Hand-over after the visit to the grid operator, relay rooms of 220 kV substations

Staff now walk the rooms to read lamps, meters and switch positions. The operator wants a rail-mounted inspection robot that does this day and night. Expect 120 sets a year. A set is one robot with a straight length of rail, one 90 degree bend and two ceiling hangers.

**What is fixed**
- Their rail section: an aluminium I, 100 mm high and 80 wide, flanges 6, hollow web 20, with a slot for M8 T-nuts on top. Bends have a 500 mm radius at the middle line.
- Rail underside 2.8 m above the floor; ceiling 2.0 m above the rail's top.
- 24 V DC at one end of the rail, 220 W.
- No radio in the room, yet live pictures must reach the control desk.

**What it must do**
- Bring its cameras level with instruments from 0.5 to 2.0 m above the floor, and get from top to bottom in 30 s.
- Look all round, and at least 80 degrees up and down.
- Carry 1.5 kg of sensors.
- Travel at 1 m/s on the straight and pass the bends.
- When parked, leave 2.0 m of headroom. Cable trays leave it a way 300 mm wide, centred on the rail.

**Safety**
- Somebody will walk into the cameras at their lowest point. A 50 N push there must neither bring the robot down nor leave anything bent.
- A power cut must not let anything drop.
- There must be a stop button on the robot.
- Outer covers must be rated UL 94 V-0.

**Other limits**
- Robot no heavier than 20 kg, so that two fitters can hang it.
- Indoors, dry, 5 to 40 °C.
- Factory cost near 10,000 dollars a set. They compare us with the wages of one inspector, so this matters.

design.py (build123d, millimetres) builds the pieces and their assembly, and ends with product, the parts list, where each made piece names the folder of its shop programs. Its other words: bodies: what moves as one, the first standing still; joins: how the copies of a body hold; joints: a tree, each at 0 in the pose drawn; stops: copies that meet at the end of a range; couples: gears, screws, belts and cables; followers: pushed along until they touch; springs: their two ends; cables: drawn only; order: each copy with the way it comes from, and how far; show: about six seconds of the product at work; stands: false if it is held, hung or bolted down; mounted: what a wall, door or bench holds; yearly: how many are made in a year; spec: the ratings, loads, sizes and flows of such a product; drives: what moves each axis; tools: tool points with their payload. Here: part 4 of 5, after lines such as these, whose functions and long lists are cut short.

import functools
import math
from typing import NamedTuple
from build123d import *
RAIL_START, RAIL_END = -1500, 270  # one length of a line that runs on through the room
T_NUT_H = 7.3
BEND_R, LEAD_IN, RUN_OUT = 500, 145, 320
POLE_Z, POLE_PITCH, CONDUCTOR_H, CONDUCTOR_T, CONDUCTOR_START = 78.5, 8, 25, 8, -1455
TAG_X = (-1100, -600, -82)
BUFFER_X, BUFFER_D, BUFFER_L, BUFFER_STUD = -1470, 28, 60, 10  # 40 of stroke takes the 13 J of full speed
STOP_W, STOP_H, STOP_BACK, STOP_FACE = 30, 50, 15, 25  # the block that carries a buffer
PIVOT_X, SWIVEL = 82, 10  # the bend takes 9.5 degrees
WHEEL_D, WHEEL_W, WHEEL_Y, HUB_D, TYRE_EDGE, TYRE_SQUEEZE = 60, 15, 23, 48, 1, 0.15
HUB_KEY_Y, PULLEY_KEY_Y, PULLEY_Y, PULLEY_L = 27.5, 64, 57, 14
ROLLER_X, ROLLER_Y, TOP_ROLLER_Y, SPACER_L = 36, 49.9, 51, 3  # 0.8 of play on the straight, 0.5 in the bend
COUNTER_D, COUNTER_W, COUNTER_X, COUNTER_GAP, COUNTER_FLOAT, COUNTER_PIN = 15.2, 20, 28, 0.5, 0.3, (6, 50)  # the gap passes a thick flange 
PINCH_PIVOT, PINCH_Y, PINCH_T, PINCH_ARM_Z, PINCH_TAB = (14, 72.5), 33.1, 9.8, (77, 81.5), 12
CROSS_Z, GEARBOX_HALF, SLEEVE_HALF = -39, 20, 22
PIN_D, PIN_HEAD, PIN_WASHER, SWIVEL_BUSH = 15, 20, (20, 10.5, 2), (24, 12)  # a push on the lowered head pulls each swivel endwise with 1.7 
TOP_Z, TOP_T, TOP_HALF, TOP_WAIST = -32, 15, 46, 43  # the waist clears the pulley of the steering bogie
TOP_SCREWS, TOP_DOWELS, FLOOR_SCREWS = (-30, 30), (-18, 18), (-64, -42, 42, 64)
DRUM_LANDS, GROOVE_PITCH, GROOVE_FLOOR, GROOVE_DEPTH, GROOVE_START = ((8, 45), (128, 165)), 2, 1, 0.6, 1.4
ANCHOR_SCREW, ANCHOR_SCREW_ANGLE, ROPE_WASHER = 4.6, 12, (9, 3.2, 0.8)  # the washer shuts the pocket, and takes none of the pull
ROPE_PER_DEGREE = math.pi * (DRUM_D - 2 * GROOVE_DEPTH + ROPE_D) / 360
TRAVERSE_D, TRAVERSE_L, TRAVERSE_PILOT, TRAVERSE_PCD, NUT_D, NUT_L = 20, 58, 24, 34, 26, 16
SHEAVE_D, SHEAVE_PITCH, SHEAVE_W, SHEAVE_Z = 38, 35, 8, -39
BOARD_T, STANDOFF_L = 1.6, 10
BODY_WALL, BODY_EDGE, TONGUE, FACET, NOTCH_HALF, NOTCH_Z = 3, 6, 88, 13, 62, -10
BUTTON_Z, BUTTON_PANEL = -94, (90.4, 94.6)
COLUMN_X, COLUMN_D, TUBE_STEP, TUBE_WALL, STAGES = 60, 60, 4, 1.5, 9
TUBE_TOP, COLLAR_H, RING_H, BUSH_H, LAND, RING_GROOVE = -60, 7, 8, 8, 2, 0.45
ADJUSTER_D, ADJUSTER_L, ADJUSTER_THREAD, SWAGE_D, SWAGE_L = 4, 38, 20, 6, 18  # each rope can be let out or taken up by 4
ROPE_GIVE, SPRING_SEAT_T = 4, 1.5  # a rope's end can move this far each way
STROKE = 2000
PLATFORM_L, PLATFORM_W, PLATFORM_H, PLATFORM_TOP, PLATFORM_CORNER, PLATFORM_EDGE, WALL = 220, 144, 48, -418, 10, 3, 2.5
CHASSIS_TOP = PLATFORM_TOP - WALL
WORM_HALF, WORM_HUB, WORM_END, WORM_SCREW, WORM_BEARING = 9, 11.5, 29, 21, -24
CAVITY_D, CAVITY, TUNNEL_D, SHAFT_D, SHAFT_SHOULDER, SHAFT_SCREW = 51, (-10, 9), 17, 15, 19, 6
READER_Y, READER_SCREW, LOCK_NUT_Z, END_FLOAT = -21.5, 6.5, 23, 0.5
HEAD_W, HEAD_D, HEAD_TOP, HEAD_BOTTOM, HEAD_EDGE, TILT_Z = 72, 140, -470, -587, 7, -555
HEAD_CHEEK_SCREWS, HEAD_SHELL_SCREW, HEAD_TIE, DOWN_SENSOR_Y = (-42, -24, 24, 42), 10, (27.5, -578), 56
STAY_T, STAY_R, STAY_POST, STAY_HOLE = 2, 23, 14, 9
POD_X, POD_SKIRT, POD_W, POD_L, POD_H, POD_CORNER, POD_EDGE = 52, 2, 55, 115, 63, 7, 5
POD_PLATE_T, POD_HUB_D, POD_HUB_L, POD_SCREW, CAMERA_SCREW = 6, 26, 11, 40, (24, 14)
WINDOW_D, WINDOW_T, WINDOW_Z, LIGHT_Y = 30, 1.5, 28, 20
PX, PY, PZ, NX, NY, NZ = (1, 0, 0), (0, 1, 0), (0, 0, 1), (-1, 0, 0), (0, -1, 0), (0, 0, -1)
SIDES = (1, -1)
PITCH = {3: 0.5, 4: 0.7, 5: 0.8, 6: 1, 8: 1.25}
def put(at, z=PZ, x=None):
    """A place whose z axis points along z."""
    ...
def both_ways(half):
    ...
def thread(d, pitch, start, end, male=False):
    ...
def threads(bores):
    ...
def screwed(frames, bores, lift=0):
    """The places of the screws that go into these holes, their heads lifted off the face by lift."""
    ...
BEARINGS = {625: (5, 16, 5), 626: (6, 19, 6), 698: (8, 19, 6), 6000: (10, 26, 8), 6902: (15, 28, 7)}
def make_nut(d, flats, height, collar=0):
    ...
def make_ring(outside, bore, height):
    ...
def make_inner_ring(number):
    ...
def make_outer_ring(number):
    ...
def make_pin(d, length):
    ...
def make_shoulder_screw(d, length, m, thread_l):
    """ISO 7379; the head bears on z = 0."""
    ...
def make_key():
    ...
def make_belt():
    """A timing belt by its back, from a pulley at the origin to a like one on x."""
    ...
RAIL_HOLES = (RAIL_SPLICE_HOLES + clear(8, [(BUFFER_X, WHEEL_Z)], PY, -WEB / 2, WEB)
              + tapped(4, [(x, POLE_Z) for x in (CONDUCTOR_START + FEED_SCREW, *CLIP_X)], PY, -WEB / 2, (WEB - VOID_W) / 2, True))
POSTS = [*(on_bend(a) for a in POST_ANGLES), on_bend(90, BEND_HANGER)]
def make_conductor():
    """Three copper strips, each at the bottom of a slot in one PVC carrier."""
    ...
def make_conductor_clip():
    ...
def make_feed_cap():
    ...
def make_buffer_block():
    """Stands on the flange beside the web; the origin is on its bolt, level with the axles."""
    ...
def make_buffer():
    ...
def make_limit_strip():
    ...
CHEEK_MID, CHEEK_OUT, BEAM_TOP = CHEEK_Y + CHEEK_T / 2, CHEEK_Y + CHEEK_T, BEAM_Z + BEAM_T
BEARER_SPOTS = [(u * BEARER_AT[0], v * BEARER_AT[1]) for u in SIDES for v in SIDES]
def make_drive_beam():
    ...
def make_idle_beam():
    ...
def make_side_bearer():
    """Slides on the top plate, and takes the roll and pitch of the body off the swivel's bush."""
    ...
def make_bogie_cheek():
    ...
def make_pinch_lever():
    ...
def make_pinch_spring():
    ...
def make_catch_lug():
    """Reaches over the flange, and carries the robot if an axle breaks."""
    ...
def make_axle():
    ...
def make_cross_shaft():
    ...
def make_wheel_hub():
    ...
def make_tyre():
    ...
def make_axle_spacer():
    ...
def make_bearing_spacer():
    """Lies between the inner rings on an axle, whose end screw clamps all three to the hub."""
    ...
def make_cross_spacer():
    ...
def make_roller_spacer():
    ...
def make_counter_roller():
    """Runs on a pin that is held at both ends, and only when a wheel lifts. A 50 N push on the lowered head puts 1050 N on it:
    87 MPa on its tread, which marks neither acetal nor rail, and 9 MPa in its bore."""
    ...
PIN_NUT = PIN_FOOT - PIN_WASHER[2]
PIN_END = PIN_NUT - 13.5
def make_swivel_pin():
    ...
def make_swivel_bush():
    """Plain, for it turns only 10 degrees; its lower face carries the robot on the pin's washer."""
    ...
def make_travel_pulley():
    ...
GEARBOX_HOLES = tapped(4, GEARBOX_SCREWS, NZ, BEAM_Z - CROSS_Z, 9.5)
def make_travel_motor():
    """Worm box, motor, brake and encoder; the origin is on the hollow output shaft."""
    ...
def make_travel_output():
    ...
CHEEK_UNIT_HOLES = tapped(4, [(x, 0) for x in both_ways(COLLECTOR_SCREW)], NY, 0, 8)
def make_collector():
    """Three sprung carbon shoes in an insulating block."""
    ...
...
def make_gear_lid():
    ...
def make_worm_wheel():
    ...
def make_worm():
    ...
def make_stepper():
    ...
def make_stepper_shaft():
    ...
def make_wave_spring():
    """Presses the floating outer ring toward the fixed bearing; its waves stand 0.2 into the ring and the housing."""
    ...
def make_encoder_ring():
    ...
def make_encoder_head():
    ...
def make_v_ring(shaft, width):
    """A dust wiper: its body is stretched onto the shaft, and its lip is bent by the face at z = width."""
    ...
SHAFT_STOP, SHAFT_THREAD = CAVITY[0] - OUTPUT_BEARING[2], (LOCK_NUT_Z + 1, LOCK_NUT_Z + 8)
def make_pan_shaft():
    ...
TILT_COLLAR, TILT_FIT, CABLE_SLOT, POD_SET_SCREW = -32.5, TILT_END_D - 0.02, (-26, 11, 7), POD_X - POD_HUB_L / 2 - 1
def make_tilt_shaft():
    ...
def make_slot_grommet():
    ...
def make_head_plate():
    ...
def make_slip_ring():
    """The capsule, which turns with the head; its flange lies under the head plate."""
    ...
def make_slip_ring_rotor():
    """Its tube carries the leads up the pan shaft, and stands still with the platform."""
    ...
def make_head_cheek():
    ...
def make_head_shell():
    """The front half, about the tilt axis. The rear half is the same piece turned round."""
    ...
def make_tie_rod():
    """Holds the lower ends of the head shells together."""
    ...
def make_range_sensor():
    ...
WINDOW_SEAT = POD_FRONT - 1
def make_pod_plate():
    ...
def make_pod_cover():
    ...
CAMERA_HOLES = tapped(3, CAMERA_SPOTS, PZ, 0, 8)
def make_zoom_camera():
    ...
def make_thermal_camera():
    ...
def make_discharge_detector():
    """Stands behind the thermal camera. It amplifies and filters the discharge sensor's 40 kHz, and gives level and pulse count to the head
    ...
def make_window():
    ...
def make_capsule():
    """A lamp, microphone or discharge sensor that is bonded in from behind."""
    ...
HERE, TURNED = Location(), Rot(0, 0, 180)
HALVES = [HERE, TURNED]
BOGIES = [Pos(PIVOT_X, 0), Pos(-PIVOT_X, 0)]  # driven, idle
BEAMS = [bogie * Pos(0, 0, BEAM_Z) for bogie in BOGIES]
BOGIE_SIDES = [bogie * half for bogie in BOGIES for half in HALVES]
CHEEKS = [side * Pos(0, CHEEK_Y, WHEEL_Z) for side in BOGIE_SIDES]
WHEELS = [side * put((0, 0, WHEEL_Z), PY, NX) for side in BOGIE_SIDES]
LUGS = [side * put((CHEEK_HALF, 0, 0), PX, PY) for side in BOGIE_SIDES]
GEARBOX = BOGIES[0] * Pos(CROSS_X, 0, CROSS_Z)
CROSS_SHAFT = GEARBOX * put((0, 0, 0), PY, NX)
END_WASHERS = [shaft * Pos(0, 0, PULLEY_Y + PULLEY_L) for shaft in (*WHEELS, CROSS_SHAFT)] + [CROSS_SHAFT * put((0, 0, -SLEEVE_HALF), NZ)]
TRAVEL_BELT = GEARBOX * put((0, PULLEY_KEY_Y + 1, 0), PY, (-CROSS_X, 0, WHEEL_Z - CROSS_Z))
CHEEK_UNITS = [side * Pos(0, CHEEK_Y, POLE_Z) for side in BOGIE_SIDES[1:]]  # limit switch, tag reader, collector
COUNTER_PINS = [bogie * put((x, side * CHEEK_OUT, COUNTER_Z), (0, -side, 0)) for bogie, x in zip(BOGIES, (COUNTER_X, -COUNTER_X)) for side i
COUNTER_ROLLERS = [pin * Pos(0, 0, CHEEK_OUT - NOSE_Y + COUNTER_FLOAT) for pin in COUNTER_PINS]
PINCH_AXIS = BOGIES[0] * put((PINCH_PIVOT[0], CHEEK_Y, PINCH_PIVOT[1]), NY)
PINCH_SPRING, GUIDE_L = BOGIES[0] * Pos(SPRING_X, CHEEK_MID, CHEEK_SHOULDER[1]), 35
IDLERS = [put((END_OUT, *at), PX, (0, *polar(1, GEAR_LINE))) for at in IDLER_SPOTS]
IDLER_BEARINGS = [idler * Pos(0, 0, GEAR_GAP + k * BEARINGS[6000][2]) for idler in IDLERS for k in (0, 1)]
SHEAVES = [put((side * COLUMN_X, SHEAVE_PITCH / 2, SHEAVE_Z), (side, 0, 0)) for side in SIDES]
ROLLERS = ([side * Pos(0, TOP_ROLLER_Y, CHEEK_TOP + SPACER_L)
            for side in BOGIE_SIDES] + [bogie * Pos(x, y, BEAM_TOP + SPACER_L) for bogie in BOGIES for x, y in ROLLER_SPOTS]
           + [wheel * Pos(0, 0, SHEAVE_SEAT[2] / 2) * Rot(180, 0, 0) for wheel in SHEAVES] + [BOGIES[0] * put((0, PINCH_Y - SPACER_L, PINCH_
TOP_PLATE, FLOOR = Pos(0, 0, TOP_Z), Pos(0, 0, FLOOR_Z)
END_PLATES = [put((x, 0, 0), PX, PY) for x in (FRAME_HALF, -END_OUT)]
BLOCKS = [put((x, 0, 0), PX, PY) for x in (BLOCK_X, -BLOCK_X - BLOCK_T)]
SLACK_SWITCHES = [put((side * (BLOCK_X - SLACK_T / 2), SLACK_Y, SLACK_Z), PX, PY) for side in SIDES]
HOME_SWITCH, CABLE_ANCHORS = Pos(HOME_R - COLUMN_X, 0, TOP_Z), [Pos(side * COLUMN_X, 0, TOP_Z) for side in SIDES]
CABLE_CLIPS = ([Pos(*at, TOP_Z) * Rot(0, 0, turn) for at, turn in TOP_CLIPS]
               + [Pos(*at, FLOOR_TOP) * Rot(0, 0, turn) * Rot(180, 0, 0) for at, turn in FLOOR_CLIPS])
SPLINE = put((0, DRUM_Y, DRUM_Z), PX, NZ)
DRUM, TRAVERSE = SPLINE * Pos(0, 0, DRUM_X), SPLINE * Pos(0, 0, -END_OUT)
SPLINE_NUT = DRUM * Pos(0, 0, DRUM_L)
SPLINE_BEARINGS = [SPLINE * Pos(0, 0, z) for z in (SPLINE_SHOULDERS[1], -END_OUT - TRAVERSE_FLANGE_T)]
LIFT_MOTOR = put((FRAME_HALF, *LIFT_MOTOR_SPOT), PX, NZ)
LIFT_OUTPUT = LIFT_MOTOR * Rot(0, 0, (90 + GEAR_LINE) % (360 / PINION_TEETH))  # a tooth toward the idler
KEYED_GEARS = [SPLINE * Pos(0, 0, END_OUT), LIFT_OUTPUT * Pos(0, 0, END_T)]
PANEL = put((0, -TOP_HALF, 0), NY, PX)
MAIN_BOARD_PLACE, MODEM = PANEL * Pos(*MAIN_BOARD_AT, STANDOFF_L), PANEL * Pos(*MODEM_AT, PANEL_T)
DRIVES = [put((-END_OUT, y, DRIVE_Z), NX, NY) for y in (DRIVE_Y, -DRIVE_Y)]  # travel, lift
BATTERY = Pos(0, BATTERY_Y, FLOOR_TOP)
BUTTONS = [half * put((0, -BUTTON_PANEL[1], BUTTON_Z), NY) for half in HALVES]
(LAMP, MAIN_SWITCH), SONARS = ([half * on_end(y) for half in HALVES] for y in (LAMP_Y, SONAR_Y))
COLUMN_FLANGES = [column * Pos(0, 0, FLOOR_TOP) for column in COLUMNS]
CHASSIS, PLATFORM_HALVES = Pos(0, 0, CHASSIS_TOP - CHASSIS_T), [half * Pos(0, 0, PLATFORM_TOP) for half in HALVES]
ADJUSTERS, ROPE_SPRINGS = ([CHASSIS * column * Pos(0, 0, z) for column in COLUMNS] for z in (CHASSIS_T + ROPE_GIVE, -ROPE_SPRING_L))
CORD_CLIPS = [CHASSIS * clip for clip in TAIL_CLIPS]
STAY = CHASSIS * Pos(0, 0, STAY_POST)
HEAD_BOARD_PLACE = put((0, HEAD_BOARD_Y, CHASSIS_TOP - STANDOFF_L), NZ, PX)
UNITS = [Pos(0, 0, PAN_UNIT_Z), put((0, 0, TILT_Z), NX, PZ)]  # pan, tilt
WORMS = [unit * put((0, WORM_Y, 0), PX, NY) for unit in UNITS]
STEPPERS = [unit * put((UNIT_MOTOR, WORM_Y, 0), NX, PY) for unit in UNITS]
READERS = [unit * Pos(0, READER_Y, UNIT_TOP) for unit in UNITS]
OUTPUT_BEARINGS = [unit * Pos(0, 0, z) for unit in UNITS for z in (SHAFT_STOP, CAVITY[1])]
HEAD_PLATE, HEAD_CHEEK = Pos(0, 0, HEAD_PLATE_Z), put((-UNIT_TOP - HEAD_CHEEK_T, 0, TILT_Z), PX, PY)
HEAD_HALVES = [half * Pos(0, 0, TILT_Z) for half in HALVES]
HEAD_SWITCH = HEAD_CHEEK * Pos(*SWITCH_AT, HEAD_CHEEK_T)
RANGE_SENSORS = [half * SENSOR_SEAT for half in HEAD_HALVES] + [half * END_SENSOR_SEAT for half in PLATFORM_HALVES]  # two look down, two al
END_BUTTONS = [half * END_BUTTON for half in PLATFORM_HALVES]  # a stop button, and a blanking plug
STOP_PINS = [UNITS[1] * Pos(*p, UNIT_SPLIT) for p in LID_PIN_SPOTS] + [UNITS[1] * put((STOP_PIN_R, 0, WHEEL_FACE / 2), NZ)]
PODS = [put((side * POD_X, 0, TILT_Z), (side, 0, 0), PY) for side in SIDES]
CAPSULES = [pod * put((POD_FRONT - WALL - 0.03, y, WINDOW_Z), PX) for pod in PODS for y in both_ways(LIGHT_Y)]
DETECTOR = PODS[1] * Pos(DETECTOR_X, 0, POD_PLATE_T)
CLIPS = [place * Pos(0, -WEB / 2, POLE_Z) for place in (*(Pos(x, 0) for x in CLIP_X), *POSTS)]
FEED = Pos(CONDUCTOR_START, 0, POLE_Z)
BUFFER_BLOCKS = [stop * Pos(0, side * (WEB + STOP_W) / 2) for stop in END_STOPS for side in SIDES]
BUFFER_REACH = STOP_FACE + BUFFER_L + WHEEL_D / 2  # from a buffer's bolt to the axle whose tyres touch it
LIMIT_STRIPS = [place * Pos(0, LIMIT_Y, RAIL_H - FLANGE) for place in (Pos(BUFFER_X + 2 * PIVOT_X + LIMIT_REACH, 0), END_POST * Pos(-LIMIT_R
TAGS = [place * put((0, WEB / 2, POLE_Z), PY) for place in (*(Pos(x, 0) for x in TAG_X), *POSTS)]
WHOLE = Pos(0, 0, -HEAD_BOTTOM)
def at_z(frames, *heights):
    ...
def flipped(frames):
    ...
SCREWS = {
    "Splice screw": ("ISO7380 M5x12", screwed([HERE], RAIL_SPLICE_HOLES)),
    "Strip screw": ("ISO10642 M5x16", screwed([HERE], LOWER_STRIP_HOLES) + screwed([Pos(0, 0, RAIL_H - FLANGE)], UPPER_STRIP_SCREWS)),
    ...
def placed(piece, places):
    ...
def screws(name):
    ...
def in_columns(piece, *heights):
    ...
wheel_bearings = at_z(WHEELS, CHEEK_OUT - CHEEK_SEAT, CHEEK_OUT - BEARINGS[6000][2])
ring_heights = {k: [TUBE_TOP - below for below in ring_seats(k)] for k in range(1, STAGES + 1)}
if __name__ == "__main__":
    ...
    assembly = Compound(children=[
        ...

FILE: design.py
        *placed(make_conductor(), [Pos(0, 0, POLE_Z)]),  # Conductor rail
        *placed(make_conductor_clip(), CLIPS),  # Conductor clip
        *placed(make_feed_cap(), [FEED]),  # Feed cap
        *placed(make_pin(20, 2), TAGS),  # Position tag
        *placed(make_limit_strip(), LIMIT_STRIPS),  # Limit magnet
        *placed(make_buffer_block(), BUFFER_BLOCKS),  # Buffer block
        *placed(make_buffer(), [place * put((STOP_FACE, 0, 0), PX) for place in BUFFER_BLOCKS]),  # End buffer
        *placed(make_drive_beam(), BEAMS[:1]),  # Drive beam
        *placed(make_idle_beam(), BEAMS[1:]),  # Idle beam
        *placed(make_swivel_pin(), at_z(BOGIES, BEAM_TOP)),  # Swivel pin
        *placed(make_side_bearer(), [place * Pos(*at) for place in BEAMS for at in BEARER_SPOTS]),  # Side bearer
        *placed(make_bogie_cheek(), CHEEKS),  # Bogie cheek
        *placed(make_pin(4, 16), [side * Pos(0, CHEEK_MID, BEAM_TOP - 8) for side in BOGIE_SIDES] + [put((x - 8, y, TOP_MID), PX) for _, x in ENDS for y in TOP_DOWELS]),  # Dowel
        *placed(make_catch_lug(), LUGS),  # Catch lug
        *placed(make_outer_ring(6000), wheel_bearings),  # Wheel bearing outer
        *placed(make_inner_ring(6000), wheel_bearings),  # Wheel bearing inner
        *placed(make_bearing_spacer(), at_z(wheel_bearings[::2], BEARINGS[6000][2])),  # Bearing spacer
        *placed(make_axle(), at_z(WHEELS, WHEEL_Y)),  # Axle
        *placed(make_wheel_hub(), at_z(WHEELS, WHEEL_Y)),  # Wheel hub
        *placed(make_tyre(), at_z(WHEELS, WHEEL_Y)),  # Tyre
        *placed(make_key(), at_z(WHEELS, HUB_KEY_Y) + at_z([WHEELS[0], CROSS_SHAFT], PULLEY_KEY_Y) + [CROSS_SHAFT]),  # Key
        *placed(make_travel_pulley(), at_z([WHEELS[0], CROSS_SHAFT], PULLEY_Y)),  # Travel pulley
        *placed(make_axle_spacer(), at_z(WHEELS[1:], PULLEY_Y)),  # Axle spacer
        *placed(make_ring(12, 4.3, 1), END_WASHERS),  # Shaft end washer
        *placed(make_roller_spacer(), at_z(ROLLERS, -SPACER_L)),  # Roller spacer
        *placed(make_outer_ring(626), ROLLERS),  # Roller outer
        *placed(make_inner_ring(626), ROLLERS),  # Roller inner
        *placed(make_counter_roller(), COUNTER_ROLLERS),  # Counter roller
        *placed(make_pin(*COUNTER_PIN), COUNTER_PINS),  # Counter roller pin
        *placed(make_pinch_lever(), BOGIES[:1]),  # Pinch lever
        *placed(make_shoulder_screw(8, 10, 6, 11), at_z([PINCH_AXIS], 10)),  # Pinch pivot
        *placed(make_pinch_spring(), [PINCH_SPRING]),  # Pinch spring
        *placed(make_shoulder_screw(5, GUIDE_L, 4, 8), at_z([PINCH_SPRING], GUIDE_L)),  # Spring guide
        *placed(make_travel_motor(), [GEARBOX]),  # Travel motor
        *placed(make_travel_output(), [CROSS_SHAFT]),  # Travel motor output
        *placed(make_cross_shaft(), [CROSS_SHAFT]),  # Cross shaft
        *placed(make_cross_spacer(), at_z([CROSS_SHAFT], SLEEVE_HALF)),  # Cross shaft spacer
        *placed(make_belt(), [TRAVEL_BELT]),  # Travel belt
        *placed(make_rail_sensor(), CHEEK_UNITS[:1]),  # Limit switch
        *placed(make_rail_sensor(), CHEEK_UNITS[1:2]),  # Tag reader
        *placed(make_collector(), CHEEK_UNITS[2:]),  # Current collector
        *placed(make_top_plate(), [TOP_PLATE]),  # Top plate
        *placed(make_swivel_bush(), at_z(BOGIES, TOP_Z)),  # Swivel bush
        *placed(make_ring(*PIN_WASHER), at_z(BOGIES, TOP_Z - PIN_WASHER[2])),  # Swivel washer
        *placed(make_nut(10, 16, 8.4, 3), flipped(at_z(BOGIES, TOP_Z - PIN_WASHER[2]))),  # Swivel nut
        *placed(make_motor_end_plate(), END_PLATES[:1]),  # Motor end plate
        *placed(make_screw_end_plate(), END_PLATES[1:]),  # Screw end plate
        *placed(make_floor_plate(), [FLOOR]),  # Floor plate
        *placed(make_sheave_block(), BLOCKS),  # Sheave block
        *placed(make_sheave(), SHEAVES),  # Sheave
        *placed(make_slack_switch(), SLACK_SWITCHES),  # Slack rope switch
        *placed(make_proximity_switch(), [HOME_SWITCH]),  # Proximity switch
        *placed(make_cable_anchor(), CABLE_ANCHORS),  # Cable anchor
        *placed(make_cable_clip(), CABLE_CLIPS),  # Cable clip
        *placed(make_drum(), [DRUM]),  # Drum
        *placed(make_rope_keeper(), [put((0, *at), PX) for at in KEEPER_SPOTS]),  # Rope keeper
        *placed(make_rope_ball(), [DRUM * put(at, PY) for at in BALL_SPOTS]),  # Rope ball
        *placed(make_ring(*ROPE_WASHER), screwed([DRUM], DRUM_CLAMPS)),  # Rope washer
        *placed(make_traverse_nut(), [DRUM]),  # Traverse nut
        *placed(make_traverse_screw(), [TRAVERSE]),  # Traverse screw
        *placed(make_spline_shaft(), [SPLINE]),  # Spline shaft
        *placed(make_spline_nut(), [SPLINE_NUT]),  # Spline nut
        *placed(make_outer_ring(698), SPLINE_BEARINGS),  # Spline bearing outer
        *placed(make_inner_ring(698), SPLINE_BEARINGS),  # Spline bearing inner
        *placed(make_ring(9, 4.3, 0.8), flipped(SPLINE_BEARINGS[1:])),  # Spline washer
        *placed(make_lift_motor(), [LIFT_MOTOR]),  # Lift motor
        *placed(make_lift_output(), [LIFT_OUTPUT]),  # Lift motor output
        *placed(make_drum_gear(), KEYED_GEARS[:1]),  # Drum gear
        *placed(make_idler_gear(), IDLERS),  # Idler gear
        *placed(make_idler_pin(), IDLERS),  # Idler pin
        *placed(make_outer_ring(6000), IDLER_BEARINGS),  # Idler bearing outer
        *placed(make_inner_ring(6000), IDLER_BEARINGS),  # Idler bearing inner
        *placed(make_ring(*IDLER_WASHER), at_z(IDLERS, IDLER_END)),  # Idler washer
        *placed(make_lift_pinion(), KEYED_GEARS[1:]),  # Lift pinion
        *placed(make_gear_key(), KEYED_GEARS),  # Gear key
        *placed(make_electronics_panel(), [PANEL]),  # Electronics panel
        *placed(make_ring(4.2, 3, STANDOFF_L), [PANEL * Pos(*p) for p in PANEL_STANDOFFS] + [put((*p, CHASSIS_TOP), NZ) for p in CHASSIS_STANDOFFS]),  # Standoff
        *placed(make_main_board(), [MAIN_BOARD_PLACE]),  # Main board
        *placed(make_modem(), [MODEM]),  # Modem
        *placed(make_servo_drive(), DRIVES),  # Servo drive
        *placed(make_battery(), [BATTERY]),  # Battery
        *placed(make_body_shell(), HALVES),  # Body shell
        *placed(make_shield(), HALVES),  # Shield
        *placed(make_stop_button(), BUTTONS[:1] + END_BUTTONS[:1]),  # Stop button
        *placed(make_blanking_plug(), BUTTONS[1:] + END_BUTTONS[1:]),  # Blanking plug
        *placed(make_button_nut(), at_z(flipped(BUTTONS), BUTTON_PANEL[1] - BUTTON_PANEL[0]) + at_z(flipped(END_BUTTONS), WALL)),  # Button nut
        *placed(make_lamp(), [LAMP]),  # Status lamp
        *placed(make_main_switch(), [MAIN_SWITCH]),  # Main switch
        *placed(make_sonar(), SONARS),  # Obstacle sensor
        *placed(make_nut(16, 19, 4), at_z(flipped([LAMP, MAIN_SWITCH, *SONARS]), BODY_WALL + 0.05)),  # Lamp nut
        *placed(make_column_flange(), COLUMN_FLANGES),  # Column flange
        *in_columns(make_column_tube(0), tube_end(0)),  # Column tube 60
        *in_columns(make_guide_bush(0), tube_end(0) + LAND),  # Guide bush 60
        *in_columns(make_column_tube(1), tube_end(1)),  # Column tube 56
        *in_columns(make_guide_ring(1), *ring_heights[1]),  # Guide ring 56
        *in_columns(make_guide_bush(1), tube_end(1) + LAND),  # Guide bush 56
        *in_columns(make_stop_collar(1), tube_end(1)),  # Stop collar 56
        *in_columns(make_column_tube(2), tube_end(2)),  # Column tube 52
        *in_columns(make_guide_ring(2), *ring_heights[2]),  # Guide ring 52
        *in_columns(make_guide_bush(2), tube_end(2) + LAND),  # Guide bush 52
        *in_columns(make_stop_collar(2), tube_end(2)),  # Stop collar 52
        *in_columns(make_column_tube(3), tube_end(3)),  # Column tube 48
        *in_columns(make_guide_ring(3), *ring_heights[3]),  # Guide ring 48
        *in_columns(make_guide_bush(3), tube_end(3) + LAND),  # Guide bush 48
        *in_columns(make_stop_collar(3), tube_end(3)),  # Stop collar 48
        *in_columns(make_column_tube(4), tube_end(4)),  # Column tube 44
        *in_columns(make_guide_ring(4), *ring_heights[4]),  # Guide ring 44
        *in_columns(make_guide_bush(4), tube_end(4) + LAND),  # Guide bush 44
        *in_columns(make_stop_collar(4), tube_end(4)),  # Stop collar 44
        *in_columns(make_column_tube(5), tube_end(5)),  # Column tube 40
        *in_columns(make_guide_ring(5), *ring_heights[5]),  # Guide ring 40
        *in_columns(make_guide_bush(5), tube_end(5) + LAND),  # Guide bush 40
        *in_columns(make_stop_collar(5), tube_end(5)),  # Stop collar 40
        *in_columns(make_column_tube(6), tube_end(6)),  # Column tube 36
        *in_columns(make_guide_ring(6), *ring_heights[6]),  # Guide ring 36
        *in_columns(make_guide_bush(6), tube_end(6) + LAND),  # Guide bush 36
        *in_columns(make_stop_collar(6), tube_end(6)),  # Stop collar 36
        *in_columns(make_column_tube(7), tube_end(7)),  # Column tube 32
        *in_columns(make_guide_ring(7), *ring_heights[7]),  # Guide ring 32
        *in_columns(make_guide_bush(7), tube_end(7) + LAND),  # Guide bush 32
        *in_columns(make_stop_collar(7), tube_end(7)),  # Stop collar 32
        *in_columns(make_column_tube(8), tube_end(8)),  # Column tube 28
        *in_columns(make_guide_ring(8), *ring_heights[8]),  # Guide ring 28
        *in_columns(make_guide_bush(8), tube_end(8) + LAND),  # Guide bush 28
        *in_columns(make_stop_collar(8), tube_end(8)),  # Stop collar 28
        *in_columns(make_column_tube(9), tube_end(9)),  # Column tube 24
        *in_columns(make_guide_ring(9), *ring_heights[9]),  # Guide ring 24
        *in_columns(make_column_foot(), CHASSIS_TOP),  # Column foot
        *placed(make_rope_adjuster(), ADJUSTERS),  # Rope adjuster
        *placed(make_rope_spring(), ROPE_SPRINGS),  # Rope spring
        *placed(make_spring_seat(), ROPE_SPRINGS),  # Spring seat
        *placed(make_nut(ADJUSTER_D, 7, ROPE_NUT_H), at_z(flipped(ROPE_SPRINGS), SPRING_SEAT_T, SPRING_SEAT_T + ROPE_NUT_H)),  # Rope nut
        *placed(make_chassis(), [CHASSIS]),  # Platform chassis
        *placed(make_cord_clip(), CORD_CLIPS),  # Cord clip
        *placed(make_ring(4.2, 3, STAY_POST), [CHASSIS * Pos(*at) for at in STAY_SPOTS]),  # Stay post
        *placed(make_stay_plate(), [STAY]),  # Stay plate
        *placed(make_stay_bush(), [STAY]),  # Stay bush
        *placed(make_platform_shell(), PLATFORM_HALVES),  # Platform shell
        *placed(make_hatch(), PLATFORM_HALVES),  # Hatch
        *placed(make_head_board(), [HEAD_BOARD_PLACE]),  # Head board
        *placed(make_gear_housing(), UNITS),  # Gear housing
        *placed(make_gear_lid(), UNITS),  # Gear lid
        *placed(make_worm_wheel(), UNITS),  # Worm wheel
        *placed(make_worm(), WORMS),  # Worm
        *placed(make_stepper(), STEPPERS),  # Stepper motor
        *placed(make_stepper_shaft(), STEPPERS),  # Stepper shaft
        *placed(make_outer_ring(6902), OUTPUT_BEARINGS),  # Output bearing outer
        *placed(make_inner_ring(6902), OUTPUT_BEARINGS),  # Output bearing inner
        *placed(make_wave_spring(), at_z(UNITS, CAVITY[1] + OUTPUT_BEARING[2] - 0.1)),  # Wave spring
        *placed(make_pin(4, 12), STOP_PINS),  # Tilt stop pin
        *placed(make_outer_ring(625), at_z(WORMS, WORM_BEARING)),  # Worm bearing outer
        *placed(make_inner_ring(625), at_z(WORMS, WORM_BEARING)),  # Worm bearing inner
        *placed(make_ring(7, 3.2, 0.5), at_z(flipped(WORMS), -WORM_BEARING)),  # Worm washer
        *placed(make_encoder_ring(), UNITS),  # Encoder ring
        *placed(make_encoder_head(), READERS),  # Encoder head
        *placed(make_nut(14, 21, 7), at_z(UNITS, LOCK_NUT_Z)),  # Shaft nut
        *placed(make_pan_shaft(), UNITS[:1]),  # Pan shaft
        *placed(make_tilt_shaft(), UNITS[1:]),  # Tilt shaft
        *placed(make_slot_grommet(), UNITS[1:]),  # Slot grommet
        *placed(make_v_ring(SHAFT_SHOULDER, PLATFORM_TOP - PLATFORM_H - HEAD_TOP), [Pos(0, 0, HEAD_TOP)]),  # Pan seal
        *placed(make_v_ring(TILT_FIT, POD_X - POD_HUB_L - HEAD_W / 2), at_z(flipped(PODS), POD_HUB_L)),  # Tilt seal
        *placed(make_head_plate(), [HEAD_PLATE]),  # Head plate
        *placed(make_slip_ring(), [HEAD_PLATE]),  # Slip ring
        *placed(make_slip_ring_rotor(), [HEAD_PLATE]),  # Slip ring rotor
        *placed(make_head_cheek(), [HEAD_CHEEK]),  # Head cheek
        *placed(make_ethernet_switch(), [HEAD_SWITCH]),  # Ethernet switch
        *placed(make_head_shell(), HEAD_HALVES),  # Head shell
        *placed(make_tie_rod(), [put((x, 0, HEAD_TIE[1]), PY) for x in both_ways(HEAD_TIE[0])]),  # Tie rod
        *placed(make_range_sensor(), RANGE_SENSORS),  # Range sensor
        *placed(make_pod_plate(), PODS),  # Pod plate
        *placed(make_pod_cover(), PODS),  # Pod cover
        *placed(make_zoom_camera(), at_z(PODS[:1], POD_PLATE_T)),  # Zoom camera
        *placed(make_thermal_camera(), at_z(PODS[1:], POD_PLATE_T)),  # Thermal camera
        *placed(make_window(), [PODS[0] * put((WINDOW_SEAT, 0, WINDOW_Z), PX)]),  # Glass window
        *placed(make_window(), [PODS[1] * put((WINDOW_SEAT, 0, WINDOW_Z), PX)]),  # Germanium window
        *placed(make_capsule(), CAPSULES[:2]),  # Fill light
        *placed(make_capsule(), CAPSULES[2:3]),  # Microphone
        *placed(make_capsule(), CAPSULES[3:]),  # Discharge sensor
        *placed(make_discharge_detector(), [DETECTOR]),  # Discharge detector
        *screws("Splice screw"),  # Splice screw
        *screws("Strip screw"),  # Strip screw
        *screws("Slot screw"),  # Slot screw
        *screws("Foot bolt"),  # Foot bolt
        *screws("Hanger bolt"),  # Hanger bolt
        *screws("Clip screw"),  # Clip screw
        *screws("Feed cap screw"),  # Feed cap screw
        *screws("Buffer bolt"),  # Buffer bolt
        *screws("Cheek screw"),  # Cheek screw
        *screws("Lug screw"),  # Lug screw
        *screws("Roller screw"),  # Roller screw
        *screws("Pinch roller screw"),  # Pinch roller screw
        *screws("Shaft end screw"),  # Shaft end screw
        *screws("Gearbox screw"),  # Gearbox screw
        *screws("Collector screw"),  # Collector screw
        *screws("Block screw"),  # Block screw
        *screws("Slack switch screw"),  # Slack switch screw
        *screws("Proximity screw"),  # Proximity screw
        *screws("Anchor screw"),  # Anchor screw
        *screws("Cable clip screw"),  # Cable clip screw
        *screws("Top plate screw"),  # Top plate screw
        *screws("Floor plate screw"),  # Floor plate screw
        *screws("Lift motor screw"),  # Lift motor screw
        *screws("Spline nut screw"),  # Spline nut screw
        *screws("Rope clamp screw"),  # Rope clamp screw
        *screws("Idler screw"),  # Idler screw
        *screws("Traverse flange screw"),  # Traverse flange screw
        *screws("Gear set screw"),  # Gear set screw
        *screws("Panel screw"),  # Panel screw
        *screws("Board screw"),  # Board screw
        *screws("Module screw"),  # Module screw
        *screws("Battery screw"),  # Battery screw
        *screws("Column screw"),  # Column screw
        *screws("Shell floor screw"),  # Shell floor screw
        *screws("Shell side screw"),  # Shell side screw
        *screws("Shield screw"),  # Shield screw
        *screws("Column foot screw"),  # Column foot screw
        *screws("Pan unit screw"),  # Pan unit screw
        *screws("Cord clip screw"),  # Cord clip screw
        *screws("Stay screw"),  # Stay screw
        *screws("Slip ring screw"),  # Slip ring screw
        *screws("Platform screw"),  # Platform screw
        *screws("Hatch screw"),  # Hatch screw
        *screws("Lid screw"),  # Lid screw
        *screws("Stepper screw"),  # Stepper screw
        *screws("Worm end screw"),  # Worm end screw
        *screws("Worm set screw"),  # Worm set screw
        *screws("Wheel set screw"),  # Wheel set screw
        *screws("Encoder screw"),  # Encoder screw
        *screws("Pan flange screw"),  # Pan flange screw
        *screws("Head cheek screw"),  # Head cheek screw

        *screws("Tilt unit screw"),  # Tilt unit screw
        *screws("Switch screw"),  # Switch screw
        *screws("Head shell screw"),  # Head shell screw
        *screws("Camera screw"),  # Camera screw
        *screws("Pod screw"),  # Pod screw
        *screws("Pod set screw"),  # Pod set screw
    ])


# ---------------------------------------------------------------- product

def one(name, *numbers):
    return [f"{name}-{n}" for n in numbers or (1,)]


def run(name, count, group=0, after=0):
    """The copies of a piece that belong to one of several like groups."""
    return one(name, *range(after + group * count + 1, after + (group + 1) * count + 1))


def every(name):
    return run(name, len(SCREWS[name][1]))


def of(number, *names):
    return [f"{name}-{number}" for name in names]


def spot(place, *local):
    return [round(v, 3) for v in (WHOLE * place * Pos(*local or (0, 0, 0))).position]


def way(place, local=PZ):
    return [round(v, 6) for v in (place * Pos(*local)).position - place.position]


def made(name, material, finish, **more):
    return {name: {"folder": name.lower().replace(" ", "_"), "material": material, "finish": finish, **more}}


def bought(what, grams, finish, *names, **more):
    return {name: {"bought": what, "grams": grams, "finish": finish, **more} for name in names}


def standard(what, *names):
    return {name: {"bought": what} for name in names}


ALUMINIUM, EXTRUDED, SHEET, BRONZE, ACETAL, ABS = "aluminium 6061-T6", "aluminium 6063-T6", "aluminium 5052-H32", "phosphor bronze", "acetal (POM)", "ABS V0"
STEEL, SHAFT_STEEL, WORM_STEEL, STAINLESS = "mild steel S235", "steel C45", "alloy steel 42CrMo4", "stainless steel 303"
SPRING_STEEL, NYLON = "spring steel", "PA12"
BLACK, ANODISED, SILVER, RAIL_GREY = "#16171c plastic", "#121216 anodised", "#c4c7cb paint", "aluminium"
TRAVEL_MOTOR = "servo gear motor 24 V 100 W with encoder, power-off brake and 8:1 worm gearbox, hollow shaft 10"
LIFT_GEAR_MOTOR = "servo gear motor 24 V 60 W with encoder, power-off brake and 35:1 planetary gearbox"
STEPPER, BALL_SPLINE = "stepper motor NEMA 14, 34 long, 0.8 A, 0.18 N m", "ball spline 10 mm with flanged nut and machined ends"
SLIP_RING = "capsule slip ring 12.5 x 27 with a rotor tube, 18 ways of 2 A with 100BASE-TX pairs, leads with JST GH plugs"
MOVING_TUBES = range(1, STAGES + 1)

PIECES = {
    **made("Straight rail", EXTRUDED, RAIL_GREY, threads=threads(RAIL_HOLES)),
    **made("Lower bend strip", ALUMINIUM, RAIL_GREY), **made("Upper bend strip", ALUMINIUM, RAIL_GREY),
    **made("Bend post", ALUMINIUM, RAIL_GREY), **made("End post", ALUMINIUM, RAIL_GREY), **made("Splice", ALUMINIUM, RAIL_GREY),
    **made("Hanger foot", STEEL, "zinc steel"), **made("Hanger tube", STEEL, "zinc steel"),
    **made("Upper hanger tube", STEEL, "zinc steel"), **made("Ceiling plate", STEEL, "zinc steel"),
    **bought("T-slot nut M8 for slot 8, 22 x 13.6 x 7.3", 14, "zinc steel", "T-nut", material="steel",
             threads=[thread(8, PITCH[8], (0, 0, 0), (0, 0, -T_NUT_H))]),
    **standard("ISO7040 M8", "Rail nut", "Hanger nut"),
    **bought("spacer sleeve 14 x 8.4 x 35.8 for a 40 x 2 tube", 28, "zinc steel", "Hanger sleeve", material="steel"),
    **bought("conductor rail, 3 poles, 24 V 30 A, copper in PVC", 950, "#12352a plastic", "Conductor rail"),
    **bought("conductor rail hanger clip, PA6", 4, "black plastic", "Conductor clip"),
    **bought("conductor rail end feed cap with terminals, 24 V 30 A", 25, "black plastic", "Feed cap"),
    **bought("RFID tag, on-metal, self-adhesive, 20 x 2", 1, "black plastic", "Position tag"),
    **bought("magnetic strip 200 x 12 x 2, self-adhesive", 18, "black plastic", "Limit magnet"), **made("Buffer block", ALUMINIUM, RAIL_GREY),
    **bought("cellular polyurethane buffer 28 x 60 with M8 stud, 40 mm stroke, 10 J", 28, "black rubber", "End buffer",
             threads=[thread(8, PITCH[8], (0, 0, 0), (0, 0, -BUFFER_STUD), True)]),
    **made("Drive beam", ALUMINIUM, "aluminium"), **made("Idle beam", ALUMINIUM, "aluminium"), **made("Bogie cheek", ALUMINIUM, "aluminium"),
    **made("Swivel pin", SHAFT_STEEL, "blackened steel", threads=[thread(10, 1.5, (0, 0, PIN_END), (0, 0, PIN_NUT - 1), True)]),
    **made("Catch lug", STEEL, "zinc steel"), **made("Axle", SHAFT_STEEL, "blackened steel"), **made("Cross shaft", SHAFT_STEEL, "blackened steel"),
    **made("Wheel hub", ALUMINIUM, "aluminium"), **made("Tyre", "TPU", "#2a2a2a plastic"),
    **made("Axle spacer", ALUMINIUM, "aluminium"), **made("Cross shaft spacer", ALUMINIUM, "aluminium"), **made("Roller spacer", STAINLESS, "stainless steel"),
    **standard("ISO2338 4x16", "Dowel"), **standard("BEARING 6000", "Wheel bearing outer", "Wheel bearing inner"),
    **made("Bearing spacer", ALUMINIUM, "aluminium"),
    **standard("BEARING 626", "Roller outer", "Roller inner"), **made("Side bearer", ACETAL, "black plastic"),
    **made("Counter roller", ACETAL, "black plastic"), **standard("ISO2338 6x50", "Counter roller pin"),
    **made("Pinch lever", ALUMINIUM, "aluminium"), **made("Pinch spring", SPRING_STEEL, "steel"),
    **bought("shoulder screw ISO 7379 8 x 10, M6", 11, "blackened steel", "Pinch pivot", material="steel",
             threads=[thread(6, PITCH[6], (0, 0, -10), (0, 0, -21), True)]),
    **bought("shoulder screw ISO 7379 5 x 35, M4", 8, "blackened steel", "Spring guide", material="steel",
             threads=[thread(4, PITCH[4], (0, 0, -GUIDE_L), (0, 0, -GUIDE_L - 8), True)]),
    **bought("parallel key DIN 6885 A 3 x 3 x 8", 0.5, "steel", "Key", material="steel"),
    **bought("large washer ISO 7093 M4", 0.8, "zinc steel", "Shaft end washer", material="steel"),
    **bought("timing pulley GT3 3 mm, 30 teeth, 9 wide, bore 10 with keyway", 18, "aluminium", "Travel pulley", material="aluminium"),
    **bought("timing belt 288-3MGT-9", 6, "black rubber", "Travel belt"),
    **bought(TRAVEL_MOTOR, 1050, "black paint", "Travel motor", material="aluminium", threads=threads(GEARBOX_HOLES)),
    **bought(TRAVEL_MOTOR, 60, "steel", "Travel motor output", material="steel"),
    **bought("magnetic limit switch, normally closed, 24 V 1 A", 25, "black plastic", "Limit switch", threads=threads(CHEEK_UNIT_HOLES)),
    **bought("RFID reader 5 V 0.5 W, RS-485", 30, "black plastic", "Tag reader", threads=threads(CHEEK_UNIT_HOLES)),
    **bought("current collector, 3 sprung carbon shoes, 24 V 20 A", 45, "#2c2c2c plastic", "Current collector", threads=threads(CHEEK_UNIT_HOLES)),
    **made("Top plate", ALUMINIUM, "aluminium"), **made("Motor end plate", ALUMINIUM, "aluminium"), **made("Screw end plate", ALUMINIUM, "aluminium"),
    **made("Floor plate", ALUMINIUM, "aluminium"),
    **made("Swivel bush", BRONZE, "bronze"), **standard("ISO7089 M10", "Swivel washer"), **standard("ISO7040 M10", "Swivel nut"),
    **made("Sheave block", ALUMINIUM, "aluminium"), **made("Sheave", ALUMINIUM, "aluminium"), **made("Drum", ALUMINIUM, "aluminium"),
    **bought("microswitch V3 with roller lever, 5 A", 8, "black plastic", "Slack rope switch"),
    **bought("inductive proximity switch 18 x 18, 5 mm on any metal, 24 V 10 mA, NPN", 25, "#e0a010 plastic", "Proximity switch"),
    **bought("P-clip for a 6.5 mm bundle, PA66", 0.7, "black plastic", "Cable clip"), **made("Cable anchor", NYLON, "black plastic"),
    **made("Traverse nut", BRONZE, "bronze", threads=[thread(TRAVERSE_D, GROOVE_PITCH, (0, 0, 0), (0, 0, NUT_L))]),
    **made("Traverse screw", SHAFT_STEEL, "blackened steel", threads=[thread(TRAVERSE_D, GROOVE_PITCH, (0, 0, TRAVERSE_RELIEF), (0, 0, TRAVERSE_L), True)]),
    **bought(BALL_SPLINE, 140, "steel", "Spline shaft", material="steel", threads=threads(SPLINE_HOLE)),
    **bought(BALL_SPLINE, 100, "steel", "Spline nut", material="steel"),
    **standard("BEARING 698", "Spline bearing outer", "Spline bearing inner"), **standard("ISO7089 M4", "Spline washer"),
    **bought(LIFT_GEAR_MOTOR, 1100, "black paint", "Lift motor", material="aluminium", threads=threads(LIFT_FLANGE_HOLES)),
    **bought(LIFT_GEAR_MOTOR, 20, "steel", "Lift motor output", material="steel"),
    **made("Drum gear", SHAFT_STEEL, "blackened steel"), **made("Idler gear", SHAFT_STEEL, "blackened steel"),
    **made("Lift pinion", SHAFT_STEEL, "blackened steel"), **made("Rope keeper", STAINLESS, "stainless steel"),
    **made("Idler pin", SHAFT_STEEL, "blackened steel"), **standard("BEARING 6000", "Idler bearing outer", "Idler bearing inner"),
    **bought("large washer ISO 7093 M5", 1.5, "zinc steel", "Idler washer", material="steel"),
    **bought("large washer ISO 7093 M3", 0.3, "zinc steel", "Rope washer", material="steel"),
    **bought("ball end 4.8, swaged on 1.5 mm wire rope, 1 kN", 0.4, "stainless steel", "Rope ball", material="stainless steel"),
    **bought("parallel key DIN 6885 A 2 x 2 x 14", 0.4, "steel", "Gear key", material="steel"),
    **made("Electronics panel", SHEET, "aluminium"), **standard("STANDOFF M3x10", "Standoff"), **made("Main board", "FR4", "green"),
    **made("Head board", "FR4", "green"),
    **bought("power-line modem with Ethernet switch and RS-485 gateway, 24 V 4 W", 120, "#3a3d42 paint", "Modem", material="aluminium"),
    **bought("servo drive 24 V, 5.5 A rated, 8 A peak, with brake output, RS-485", 110, "#3a3d42 paint", "Servo drive", material="aluminium"),
    **bought("lithium-ion battery pack in a hard case, 22.2 V 1.8 Ah, with protection, thermistor and a 24 V charger on its own input", 340, "#24509a plastic", "Battery"),
    **made("Body shell", ABS, BLACK), **made("Shield", ABS, SILVER),
    **bought("latching stop button 22 mm, short body with plug, for panels of 1 to 6, normally closed, 24 V 3 A", 35, "black plastic", "Stop button",
             threads=[thread(22, 1, (0, 0, 0), (0, 0, -16), True)]),
    **bought("blanking plug 22 mm, for panels of 1 to 6", 6, "black plastic", "Blanking plug", threads=[thread(22, 1, (0, 0, 0), (0, 0, -10), True)]),
    **bought("latching main switch 16 mm with plug, 2 poles, 24 V 5 A", 25, "black plastic", "Main switch", threads=[thread(16, 1, (0, 0, 0), (0, 0, -29), True)]),
    **bought("slotted ring nut M22 x 1", 5, "nickel", "Button nut", material="brass", threads=[thread(22, 1, (0, 0, 0), (0, 0, 4))]),
    **bought("LED indicator lamp 16 mm, green, 24 V 0.4 W, plug-in", 12, "#19e04a plastic", "Status lamp", threads=[thread(16, 1, (0, 0, 0), (0, 0, -19), True)]),
    **bought("ultrasonic obstacle sensor 16 mm, 24 V 0.3 W, plug-in", 15, "black plastic", "Obstacle sensor", threads=[thread(16, 1, (0, 0, 0), (0, 0, -19), True)]),
    **bought("panel nut M16 x 1", 3, "nickel", "Lamp nut", material="brass", threads=[thread(16, 1, (0, 0, 0), (0, 0, 4))]),
    **made("Column flange", ALUMINIUM, ANODISED), **made("Column foot", ALUMINIUM, ANODISED),
    **{name: piece for kind, stages, material,
       finish in (("Column tube", range(STAGES + 1), EXTRUDED, ANODISED), ("Guide ring", MOVING_TUBES, ACETAL, "black plastic"),
                                                          ("Guide bush", range(STAGES), ACETAL, "black plastic"),
                                                          ("Stop collar", range(1, STAGES), EXTRUDED, ANODISED))
       for k in stages for name, piece in made(f"{kind} {tube_d(k)}", material, finish).items()},
    **bought("threaded stud end M4 x 38, swaged on 1.5 mm wire rope", 7, "stainless steel", "Rope adjuster", material="stainless steel",
             threads=[thread(ADJUSTER_D, PITCH[ADJUSTER_D], (0, 0, ADJUSTER_THREAD - ADJUSTER_L), (0, 0, -ADJUSTER_L), True)]),
    **standard("ISO4032 M4", "Rope nut"), **made("Rope spring", SPRING_STEEL, "steel"), **made("Spring seat", ALUMINIUM, "aluminium"),
    **bought("P-clip for a 3 mm cable, PA66", 0.4, "black plastic", "Cord clip"),
    **bought(SLIP_RING, 14, "black plastic", "Slip ring"), **bought(SLIP_RING, 8, "stainless steel", "Slip ring rotor"),
    **made("Stay plate", SHEET, "aluminium"), **standard("STANDOFF M3x14", "Stay post"),
    **made("Platform chassis", ALUMINIUM, "aluminium"), **made("Platform shell", ABS, BLACK), **made("Hatch", SHEET, SILVER),
    **bought("sleeve grommet, bore 6, for a 9 mm hole, NBR", 0.2, "black rubber", "Stay bush", material="rubber NBR"),
    **bought("oval grommet for an 11 x 7 slot, NBR", 0.2, "black rubber", "Slot grommet", material="rubber NBR"),
    **made("Gear housing", ALUMINIUM, "aluminium"), **made("Gear lid", ALUMINIUM, "aluminium"), **made("Worm wheel", BRONZE, "bronze"),
    **made("Worm", WORM_STEEL, "steel"),
    **bought(STEPPER, 172, "black paint", "Stepper motor", material="steel"), **bought(STEPPER, 7, "steel", "Stepper shaft", material="steel"),
    **standard("BEARING 6902", "Output bearing outer", "Output bearing inner"), **standard("BEARING 625", "Worm bearing outer", "Worm bearing inner"),
    **standard("ISO7089 M3", "Worm washer"), **standard("ISO2338 4x12", "Tilt stop pin"),
    **bought("wave spring washer for a 28 mm bearing, 0.25 thick, 50 N", 0.5, "steel", "Wave spring", material="spring steel", flexible=True),
    **bought("magnet ring for an absolute encoder, bore 15", 14, "steel", "Encoder ring", material="steel"),
    **bought("absolute magnetic encoder reading head, 5 V 0.1 W", 3, "black plastic", "Encoder head"), **standard("ISO4035 M14x1", "Shaft nut"),
    **{name: piece for shaft in ("Pan shaft", "Tilt shaft")
       for name, piece in made(shaft, STAINLESS, "stainless steel", threads=[thread(14, 1, (0, 0, SHAFT_THREAD[0]), (0, 0, SHAFT_THREAD[1]), True)]).items()},
    **bought("V-ring seal VA-18 for a 19 mm shaft, NBR", 1, "black rubber", "Pan seal", material="rubber NBR"),
    **bought("V-ring seal VA-12, NBR", 1, "black rubber", "Tilt seal", material="rubber NBR"),
    **made("Head plate", ALUMINIUM, "aluminium"), **made("Head cheek", ALUMINIUM, "aluminium"), **made("Head shell", ABS, BLACK),
    **made("Tie rod", ALUMINIUM, "aluminium"),
    **bought("Ethernet switch, 3 ports, with 12 V camera supply, 24 V 1 W", 25, "#3a3d42 plastic", "Ethernet switch"),
    **bought("time-of-flight range sensor, 4 m, I2C, 5 V 0.1 W", 3, "black plastic", "Range sensor"),
    **bought("ultrasonic partial discharge sensor 5 mm, 3 V 1 mA", 1, "black plastic", "Discharge sensor"),
    **bought("ultrasonic discharge detector module with 40 kHz amplifier, filter and converter, potted, self-adhesive, I2C, 5 V 0.1 W", 16, "#3a3d42 plastic",
             "Discharge detector"),
    **made("Pod plate", ALUMINIUM, ANODISED), **made("Pod cover", ABS, BLACK),
    **bought("network zoom camera block 10x, 12 V 4 W", 230, "black paint", "Zoom camera", material="aluminium", threads=threads(CAMERA_HOLES)),
    **bought("network thermal camera 384 x 288, 12 V 3 W", 180, "black paint", "Thermal camera", material="aluminium", threads=threads(CAMERA_HOLES)),
    **bought("glass window 30 x 1.5, coated", 4, "clear", "Glass window", material="glass"),
    **bought("germanium window 30 x 1.5", 8, "dark grey", "Germanium window", material="glass"),
    **bought("white LED fill light 5 mm, 12 V 0.3 W", 1, "white plastic", "Fill light"),
    **bought("electret microphone 5 mm, 3 V 0.5 mA", 1, "black plastic", "Microphone"),
    **{name: {"bought": what} for name, (what, _) in SCREWS.items()},
}


def tube(kind, k, *numbers):
    return one(f"{kind} {tube_d(k)}", *(numbers or (1, 2)))


def stage(k):
    """Tube k of both columns, with what is fixed to it."""
    return tube("Column tube", k) + tube("Guide ring", k, 1, 2, 3, 4) * (k > 0) + tube("Guide bush", k) * (k < STAGES) + tube("Stop collar", k) * (0 < k < STAGES)


def bogie_rollers(name, b):
    return run(name, 2, b) + run(name, 4, b, 4)


def bogie_body(b):
    return [*run("Bogie cheek", 2, b), *run("Dowel", 2, b), *run("Catch lug", 2, b), *run("Lug screw", 4, b), *run("Cheek screw", 4, b),
            *run("Wheel bearing outer", 4, b),
            *(c for name in ("Roller spacer", "Roller inner", "Roller screw") for c in bogie_rollers(name, b)), *of(b + 1, "Swivel pin", "Swivel nut"),
            *one("Swivel washer", b + 1), *run("Side bearer", 4, b), *run("Counter roller pin", 2, b)]


def wheel_body(w):
    drive = one("Axle spacer", w) if w else one("Travel pulley") + one("Key", 5)
    return [*of(w + 1, "Axle", "Wheel hub", "Tyre", "Key", "Bearing spacer", "Shaft end washer", "Shaft end screw"), *run("Wheel bearing inner", 2, w), *drive]


def unit_case(u):
    return [*of(u + 1, "Gear housing", "Gear lid", "Stepper motor", "Worm bearing outer", "Encoder head", "Wave spring"), *run("Output bearing outer", 2, u),
            *run("Lid screw", 4, u), *run("Stepper screw", 4, u), *run("Encoder screw", 2, u)]


def unit_output(u):
    return [*of(u + 1, "Worm wheel", "Wheel set screw", "Encoder ring", "Shaft nut"), *run("Output bearing inner", 2, u)]


WHEEL_NAMES = ["drive wheel", "free wheel", "far idle wheel", "near idle wheel"]
GUIDE_ROLLERS, PINCH_ROLLER = range(12), len(ROLLERS)
BODIES = {
    "rail": one("Straight rail"),
    "carriage": [*of(1, "Top plate", "Motor end plate", "Screw end plate", "Floor plate", "Traverse screw", "Lift motor", "Electronics panel",
                     "Main board", "Modem", "Battery", "Stop button", "Blanking plug", "Status lamp", "Main switch", "Proximity switch"),
                 *(c for n in (1, 2) for c in of(n, "Sheave block", "Slack rope switch", "Spline bearing outer", "Servo drive", "Body shell", "Shield",
                                                 "Button nut", "Obstacle sensor", "Column flange", "Cable anchor", "Idler pin", "Idler washer", "Idler screw")),
                 *run("Swivel bush", 2), *run("Dowel", 4, 1), *run("Standoff", 4), *run("Board screw", 4), *run("Lamp nut", 4), *stage(0),
                 *run("Rope keeper", len(KEEPER_SPOTS)), *run("Cable clip", len(CABLE_CLIPS)), *run("Idler bearing inner", 4),
                 *(c for n in range(13, PINCH_ROLLER) for c in of(n, "Roller spacer", "Roller inner", "Roller screw")),
                 *(c for name in ("Block screw", "Slack switch screw", "Proximity screw", "Anchor screw", "Cable clip screw", "Top plate screw",
                                  "Floor plate screw", "Lift motor screw", "Traverse flange screw", "Panel screw",
                                  "Module screw", "Battery screw", "Column screw", "Shell floor screw", "Shell side screw", "Shield screw")
                   for c in every(name))],
    "drive bogie": [*of(1, "Drive beam", "Travel motor", "Travel belt", "Limit switch", "Pinch pivot", "Pinch spring", "Spring guide"), *bogie_body(0),
                    *every("Gearbox screw"), *run("Collector screw", 2)],
    "idle bogie": [*of(1, "Idle beam", "Tag reader", "Current collector"), *bogie_body(1), *run("Collector screw", 4, after=2)],
    **{name: wheel_body(w) for w, name in enumerate(WHEEL_NAMES)},
    "cross shaft": [*of(1, "Cross shaft", "Travel motor output", "Cross shaft spacer"), *one("Travel pulley", 2), *one("Key", 6, 7),
                    *one("Shaft end washer", 5, 6), *one("Shaft end screw", 5, 6)],
    **{f"guide roller {n + 1}": one("Roller outer", n + 1) for n in GUIDE_ROLLERS},
    **{f"counter roller {n + 1}": one("Counter roller", n + 1) for n in range(len(COUNTER_ROLLERS))},
    "pinch lever": of(1, "Pinch lever", "Pinch roller screw") + of(PINCH_ROLLER, "Roller spacer", "Roller inner"),
    "pinch roller": one("Roller outer", PINCH_ROLLER),
    **{f"sheave {n}": one("Sheave", n) + one("Roller outer", 12 + n) for n in (1, 2)},
    **{f"idler {n}": one("Idler gear", n) + run("Idler bearing outer", 2, n - 1) for n in (1, 2)},
    "lift motor shaft": of(1, "Lift motor output", "Lift pinion") + of(2, "Gear key", "Gear set screw"),
    "spline": [*of(1, "Spline shaft", "Drum gear", "Gear key", "Gear set screw", "Spline washer"), *run("Spline bearing inner", 2), *one("Shaft end screw", 7)],
    "drum": [*of(1, "Drum", "Traverse nut", "Spline nut"), *every("Spline nut screw"), *every("Rope clamp screw"), *run("Rope washer", 2), *run("Rope ball", 2)],
    **{f"tubes {tube_d(k)}": stage(k) for k in range(1, STAGES)},
    "platform": [*of(1, "Platform chassis", "Head board", "Stay plate", "Stay bush", "Slip ring rotor"), *stage(STAGES),
                 *(c for n in (1, 2) for c in of(n, "Column foot", "Cord clip", "Stay post", "Platform shell", "Hatch")),
                 *unit_case(0), *run("Standoff", 4, 1), *run("Board screw", 4, 1), *run("Range sensor", 2, 1),
                 *of(2, "Stop button", "Blanking plug"), *one("Button nut", 3, 4),
                 *(c for name in ("Column foot screw", "Pan unit screw", "Cord clip screw", "Stay screw", "Platform screw", "Hatch screw") for c in every(name))],
    **{f"rope end {n}": of(n, "Rope adjuster", "Spring seat", "Rope spring") + run("Rope nut", 2, n - 1) for n in (1, 2)},
    "head": [*of(1, "Head plate", "Head cheek", "Pan shaft", "Pan seal", "Ethernet switch", "Slip ring"), *run("Range sensor", 2), *run("Head shell", 2),
             *run("Tie rod", 2), *run("Tilt stop pin", 2), *unit_output(0), *unit_case(1),
             *(c for name in ("Pan flange screw", "Slip ring screw", "Head cheek screw", "Tilt unit screw", "Switch screw", "Head shell screw")
               for c in every(name))],
    "pods": [*of(1, "Tilt shaft", "Slot grommet", "Zoom camera", "Thermal camera", "Glass window", "Germanium window", "Microphone", "Discharge sensor",
                 "Discharge detector"),
             *unit_output(1), *one("Tilt stop pin", 3), *(c for n in (1, 2) for c in of(n, "Pod plate", "Pod cover", "Tilt seal", "Fill light")),
             *(c for name in ("Camera screw", "Pod screw", "Pod set screw") for c in every(name))],
    **{name: of(n, "Worm", "Stepper shaft", "Worm bearing inner", "Worm washer", "Worm end screw", "Worm set screw")
       for n, name in ((1, "pan worm"), (2, "tilt worm"))},
}

# Bearing outer rings are pressed in with retaining compound, but for the floating one of each gear unit.
# Standoffs are self-clinching; their flush heads are not drawn
JOINS = [
    *([*of(n, "Upper hanger tube", "Ceiling plate"), "weld"] for n in (1, 2)),  # MIG fillet all round
    *([clip, "Conductor rail-1", "clamp"] for clip in run("Conductor clip", len(CLIPS))),
    *([tag, on, "glue"] for tag, on in zip(run("Position tag", len(TAGS)), one("Straight rail") * len(TAG_X) + run("Bend post", len(POSTS)))),
    ["Limit magnet-1", "Straight rail-1", "glue"], ["Limit magnet-2", "Upper bend strip-1", "glue"],
    *(join for b, beam_copy in enumerate(of(1, "Drive beam", "Idle beam")) for join in (
        [f"Swivel pin-{b + 1}", beam_copy, "press"],
        *([pin, beam_copy, "press"] for pin in run("Dowel", 2, b) + run("Side bearer", 4, b) + run("Counter roller pin", 2, b)),
        [f"Swivel bush-{b + 1}", "Top plate-1", "press"])),
    *([dowel, "Top plate-1", "press"] for dowel in run("Dowel", 4, 1)),
    *([ring, f"Bogie cheek-{w + 1}", "press"] for w in range(4) for ring in run("Wheel bearing outer", 2, w)),
    *([*of(n, "Tyre", "Wheel hub"), "overmould"] for n in range(1, 5)),
    *([f"Roller outer-{12 + n}", f"Sheave-{n}", "press"] for n in (1, 2)), *([f"Idler pin-{n}", "Motor end plate-1", "press"] for n in (1, 2)),
    *([ring, f"Idler gear-{n}", "press"] for n in (1, 2) for ring in run("Idler bearing outer", 2, n - 1)),
    ["Spline bearing outer-1", "Motor end plate-1", "press"], ["Spline bearing outer-2", "Traverse screw-1", "press"], ["Traverse nut-1", "Drum-1", "press"],
    *([standoff, plate, "press"] for n, plate in enumerate(of(1, "Electronics panel", "Platform chassis")) for standoff in run("Standoff", 4, n)),
    *(join for n in (1, 2) for join in (
        [*tube("Column tube", 0, n), f"Column flange-{n}", "glue"], [*tube("Column tube", STAGES, n), f"Column foot-{n}", "glue"],  # retaining compound
        *([ring, *tube("Column tube", k, n), "snap"] for k in MOVING_TUBES for ring in tube("Guide ring", k, 2 * n - 1, 2 * n)),
        *([*tube("Guide bush", k, n), *tube("Column tube", k, n), "snap"] for k in range(STAGES)),
        *([*tube("Stop collar", k, n), *tube("Column tube", k, n), "glue"] for k in range(1, STAGES)),
        [f"Output bearing outer-{2 * n - 1}", f"Gear lid-{n}", "press"], [*of(n, "Worm bearing outer", "Gear housing"), "press"],
        [f"Stay post-{n}", "Platform chassis-1", "press"], [f"Tilt stop pin-{n}", "Gear lid-2", "press"], [f"Tilt seal-{n}", "Tilt shaft-1", "press"],
        [f"Fill light-{n}", "Pod cover-1", "glue"], [*of(n, "Range sensor", "Head shell"), "glue"], [f"Range sensor-{n + 2}", f"Platform shell-{n}", "glue"])),
    ["Pan seal-1", "Pan shaft-1", "press"], ["Slot grommet-1", "Tilt shaft-1", "press"], ["Tilt stop pin-3", "Worm wheel-2", "press"],
    ["Stay bush-1", "Stay plate-1", "press"], ["Slip ring rotor-1", "Stay bush-1", "press"],
    ["Microphone-1", "Pod cover-2", "glue"], ["Discharge sensor-1", "Pod cover-2", "glue"], ["Discharge detector-1", "Pod plate-2", "glue"],
    ["Glass window-1", "Pod cover-1", "glue"], ["Germanium window-1", "Pod cover-2", "glue"],
]


def joint(name, kind, on, moves, place, axis=PZ, **more):
    return {"name": name, "type": kind, "on": on, "moves": moves, "at": spot(place), "axis": way(place, axis), **more}


# Travel goes on round the bend, where the bogies steer; as a slide it runs only from the buffer to the start of the bend
TRAVEL = [BUFFER_X + BUFFER_REACH + PIVOT_X, RAIL_END + LEAD_IN - PIVOT_X - ROLLER_X + 18]
WINCH_TURN = round(STROKE / ROPE_PER_DEGREE)
ROPE_TOPS = [Pos(side * COLUMN_X, 0, SHEAVE_Z) for side in SIDES]
JOINTS = [
    joint("travel", "slide", "rail", "carriage", HERE, PX, range=TRAVEL),
    *(joint(f"{name} swivel", "hinge", "carriage", name, place, range=[-SWIVEL, SWIVEL])
      for name, place in zip(("drive bogie", "idle bogie"), at_z(BOGIES, TOP_Z))),
    *(joint(name, "hinge", ("drive bogie", "idle bogie")[w // 2], name, WHEELS[w] * Pos(0, 0, CHEEK_MID), (PZ, NZ)[w % 2])
      for w, name in enumerate(WHEEL_NAMES)),
    joint("cross shaft", "hinge", "drive bogie", "cross shaft", CROSS_SHAFT),
    *(joint(f"guide roller {n + 1}", "hinge", "drive bogie" if f"Roller outer-{n + 1}" in bogie_rollers("Roller outer", 0) else "idle bogie",
            f"guide roller {n + 1}", ROLLERS[n]) for n in GUIDE_ROLLERS),
    *(joint(f"counter roller {n + 1}", "hinge", ("drive bogie", "idle bogie")[n // 2], f"counter roller {n + 1}", place)
      for n, place in enumerate(COUNTER_ROLLERS)),
    joint("pinch lever", "hinge", "drive bogie", "pinch lever", PINCH_AXIS * Pos(0, 0, PINCH_T / 2), NZ, range=[-3, 4.3]),
    joint("pinch roller", "hinge", "pinch lever", "pinch roller", ROLLERS[-1]),
    *(joint(f"sheave {n + 1}", "hinge", "carriage", f"sheave {n + 1}", place) for n, place in enumerate(SHEAVES)),
    joint("winch", "hinge", "carriage", "spline", SPLINE, NZ, range=[0, WINCH_TURN]),
    *(joint(f"idler {n + 1}", "hinge", "carriage", f"idler {n + 1}", place, NZ) for n, place in enumerate(IDLER_BEARINGS[1::2])),
    joint("lift motor shaft", "hinge", "carriage", "lift motor shaft", LIFT_MOTOR, NZ),
    joint("drum traverse", "slide", "spline", "drum", SPLINE_NUT, range=[0, WINCH_TURN * GROOVE_PITCH / 360]),
    # The platform hangs on two ropes, one in each column; this names one of them
    joint("lift", "cord", "carriage", "platform", ROPE_TOPS[0], NZ, range=[0, WINCH_TURN * ROPE_PER_DEGREE]),
    *(joint(f"tubes {tube_d(k)}", "slide", f"tubes {tube_d(k - 1)}" if k > 1 else "carriage", f"tubes {tube_d(k)}", Pos(COLUMN_X, 0, TUBE_TOP), NZ, range=[0, drop(k)])
      for k in range(1, STAGES)),
    *(joint(f"rope end {n}", "slide", "platform", f"rope end {n}", CHASSIS * column, range=[-ROPE_GIVE, ROPE_GIVE], holds_by="load")
      for n, column in enumerate(COLUMNS, 1)),
    joint("pan", "hinge", "platform", "head", UNITS[0], range=[-180, 180]),
    joint("pan worm", "hinge", "platform", "pan worm", WORMS[0]),
    joint("tilt", "hinge", "head", "pods", UNITS[1], NZ, range=[-90, 90]),
    joint("tilt worm", "hinge", "head", "tilt worm", WORMS[1]),
]
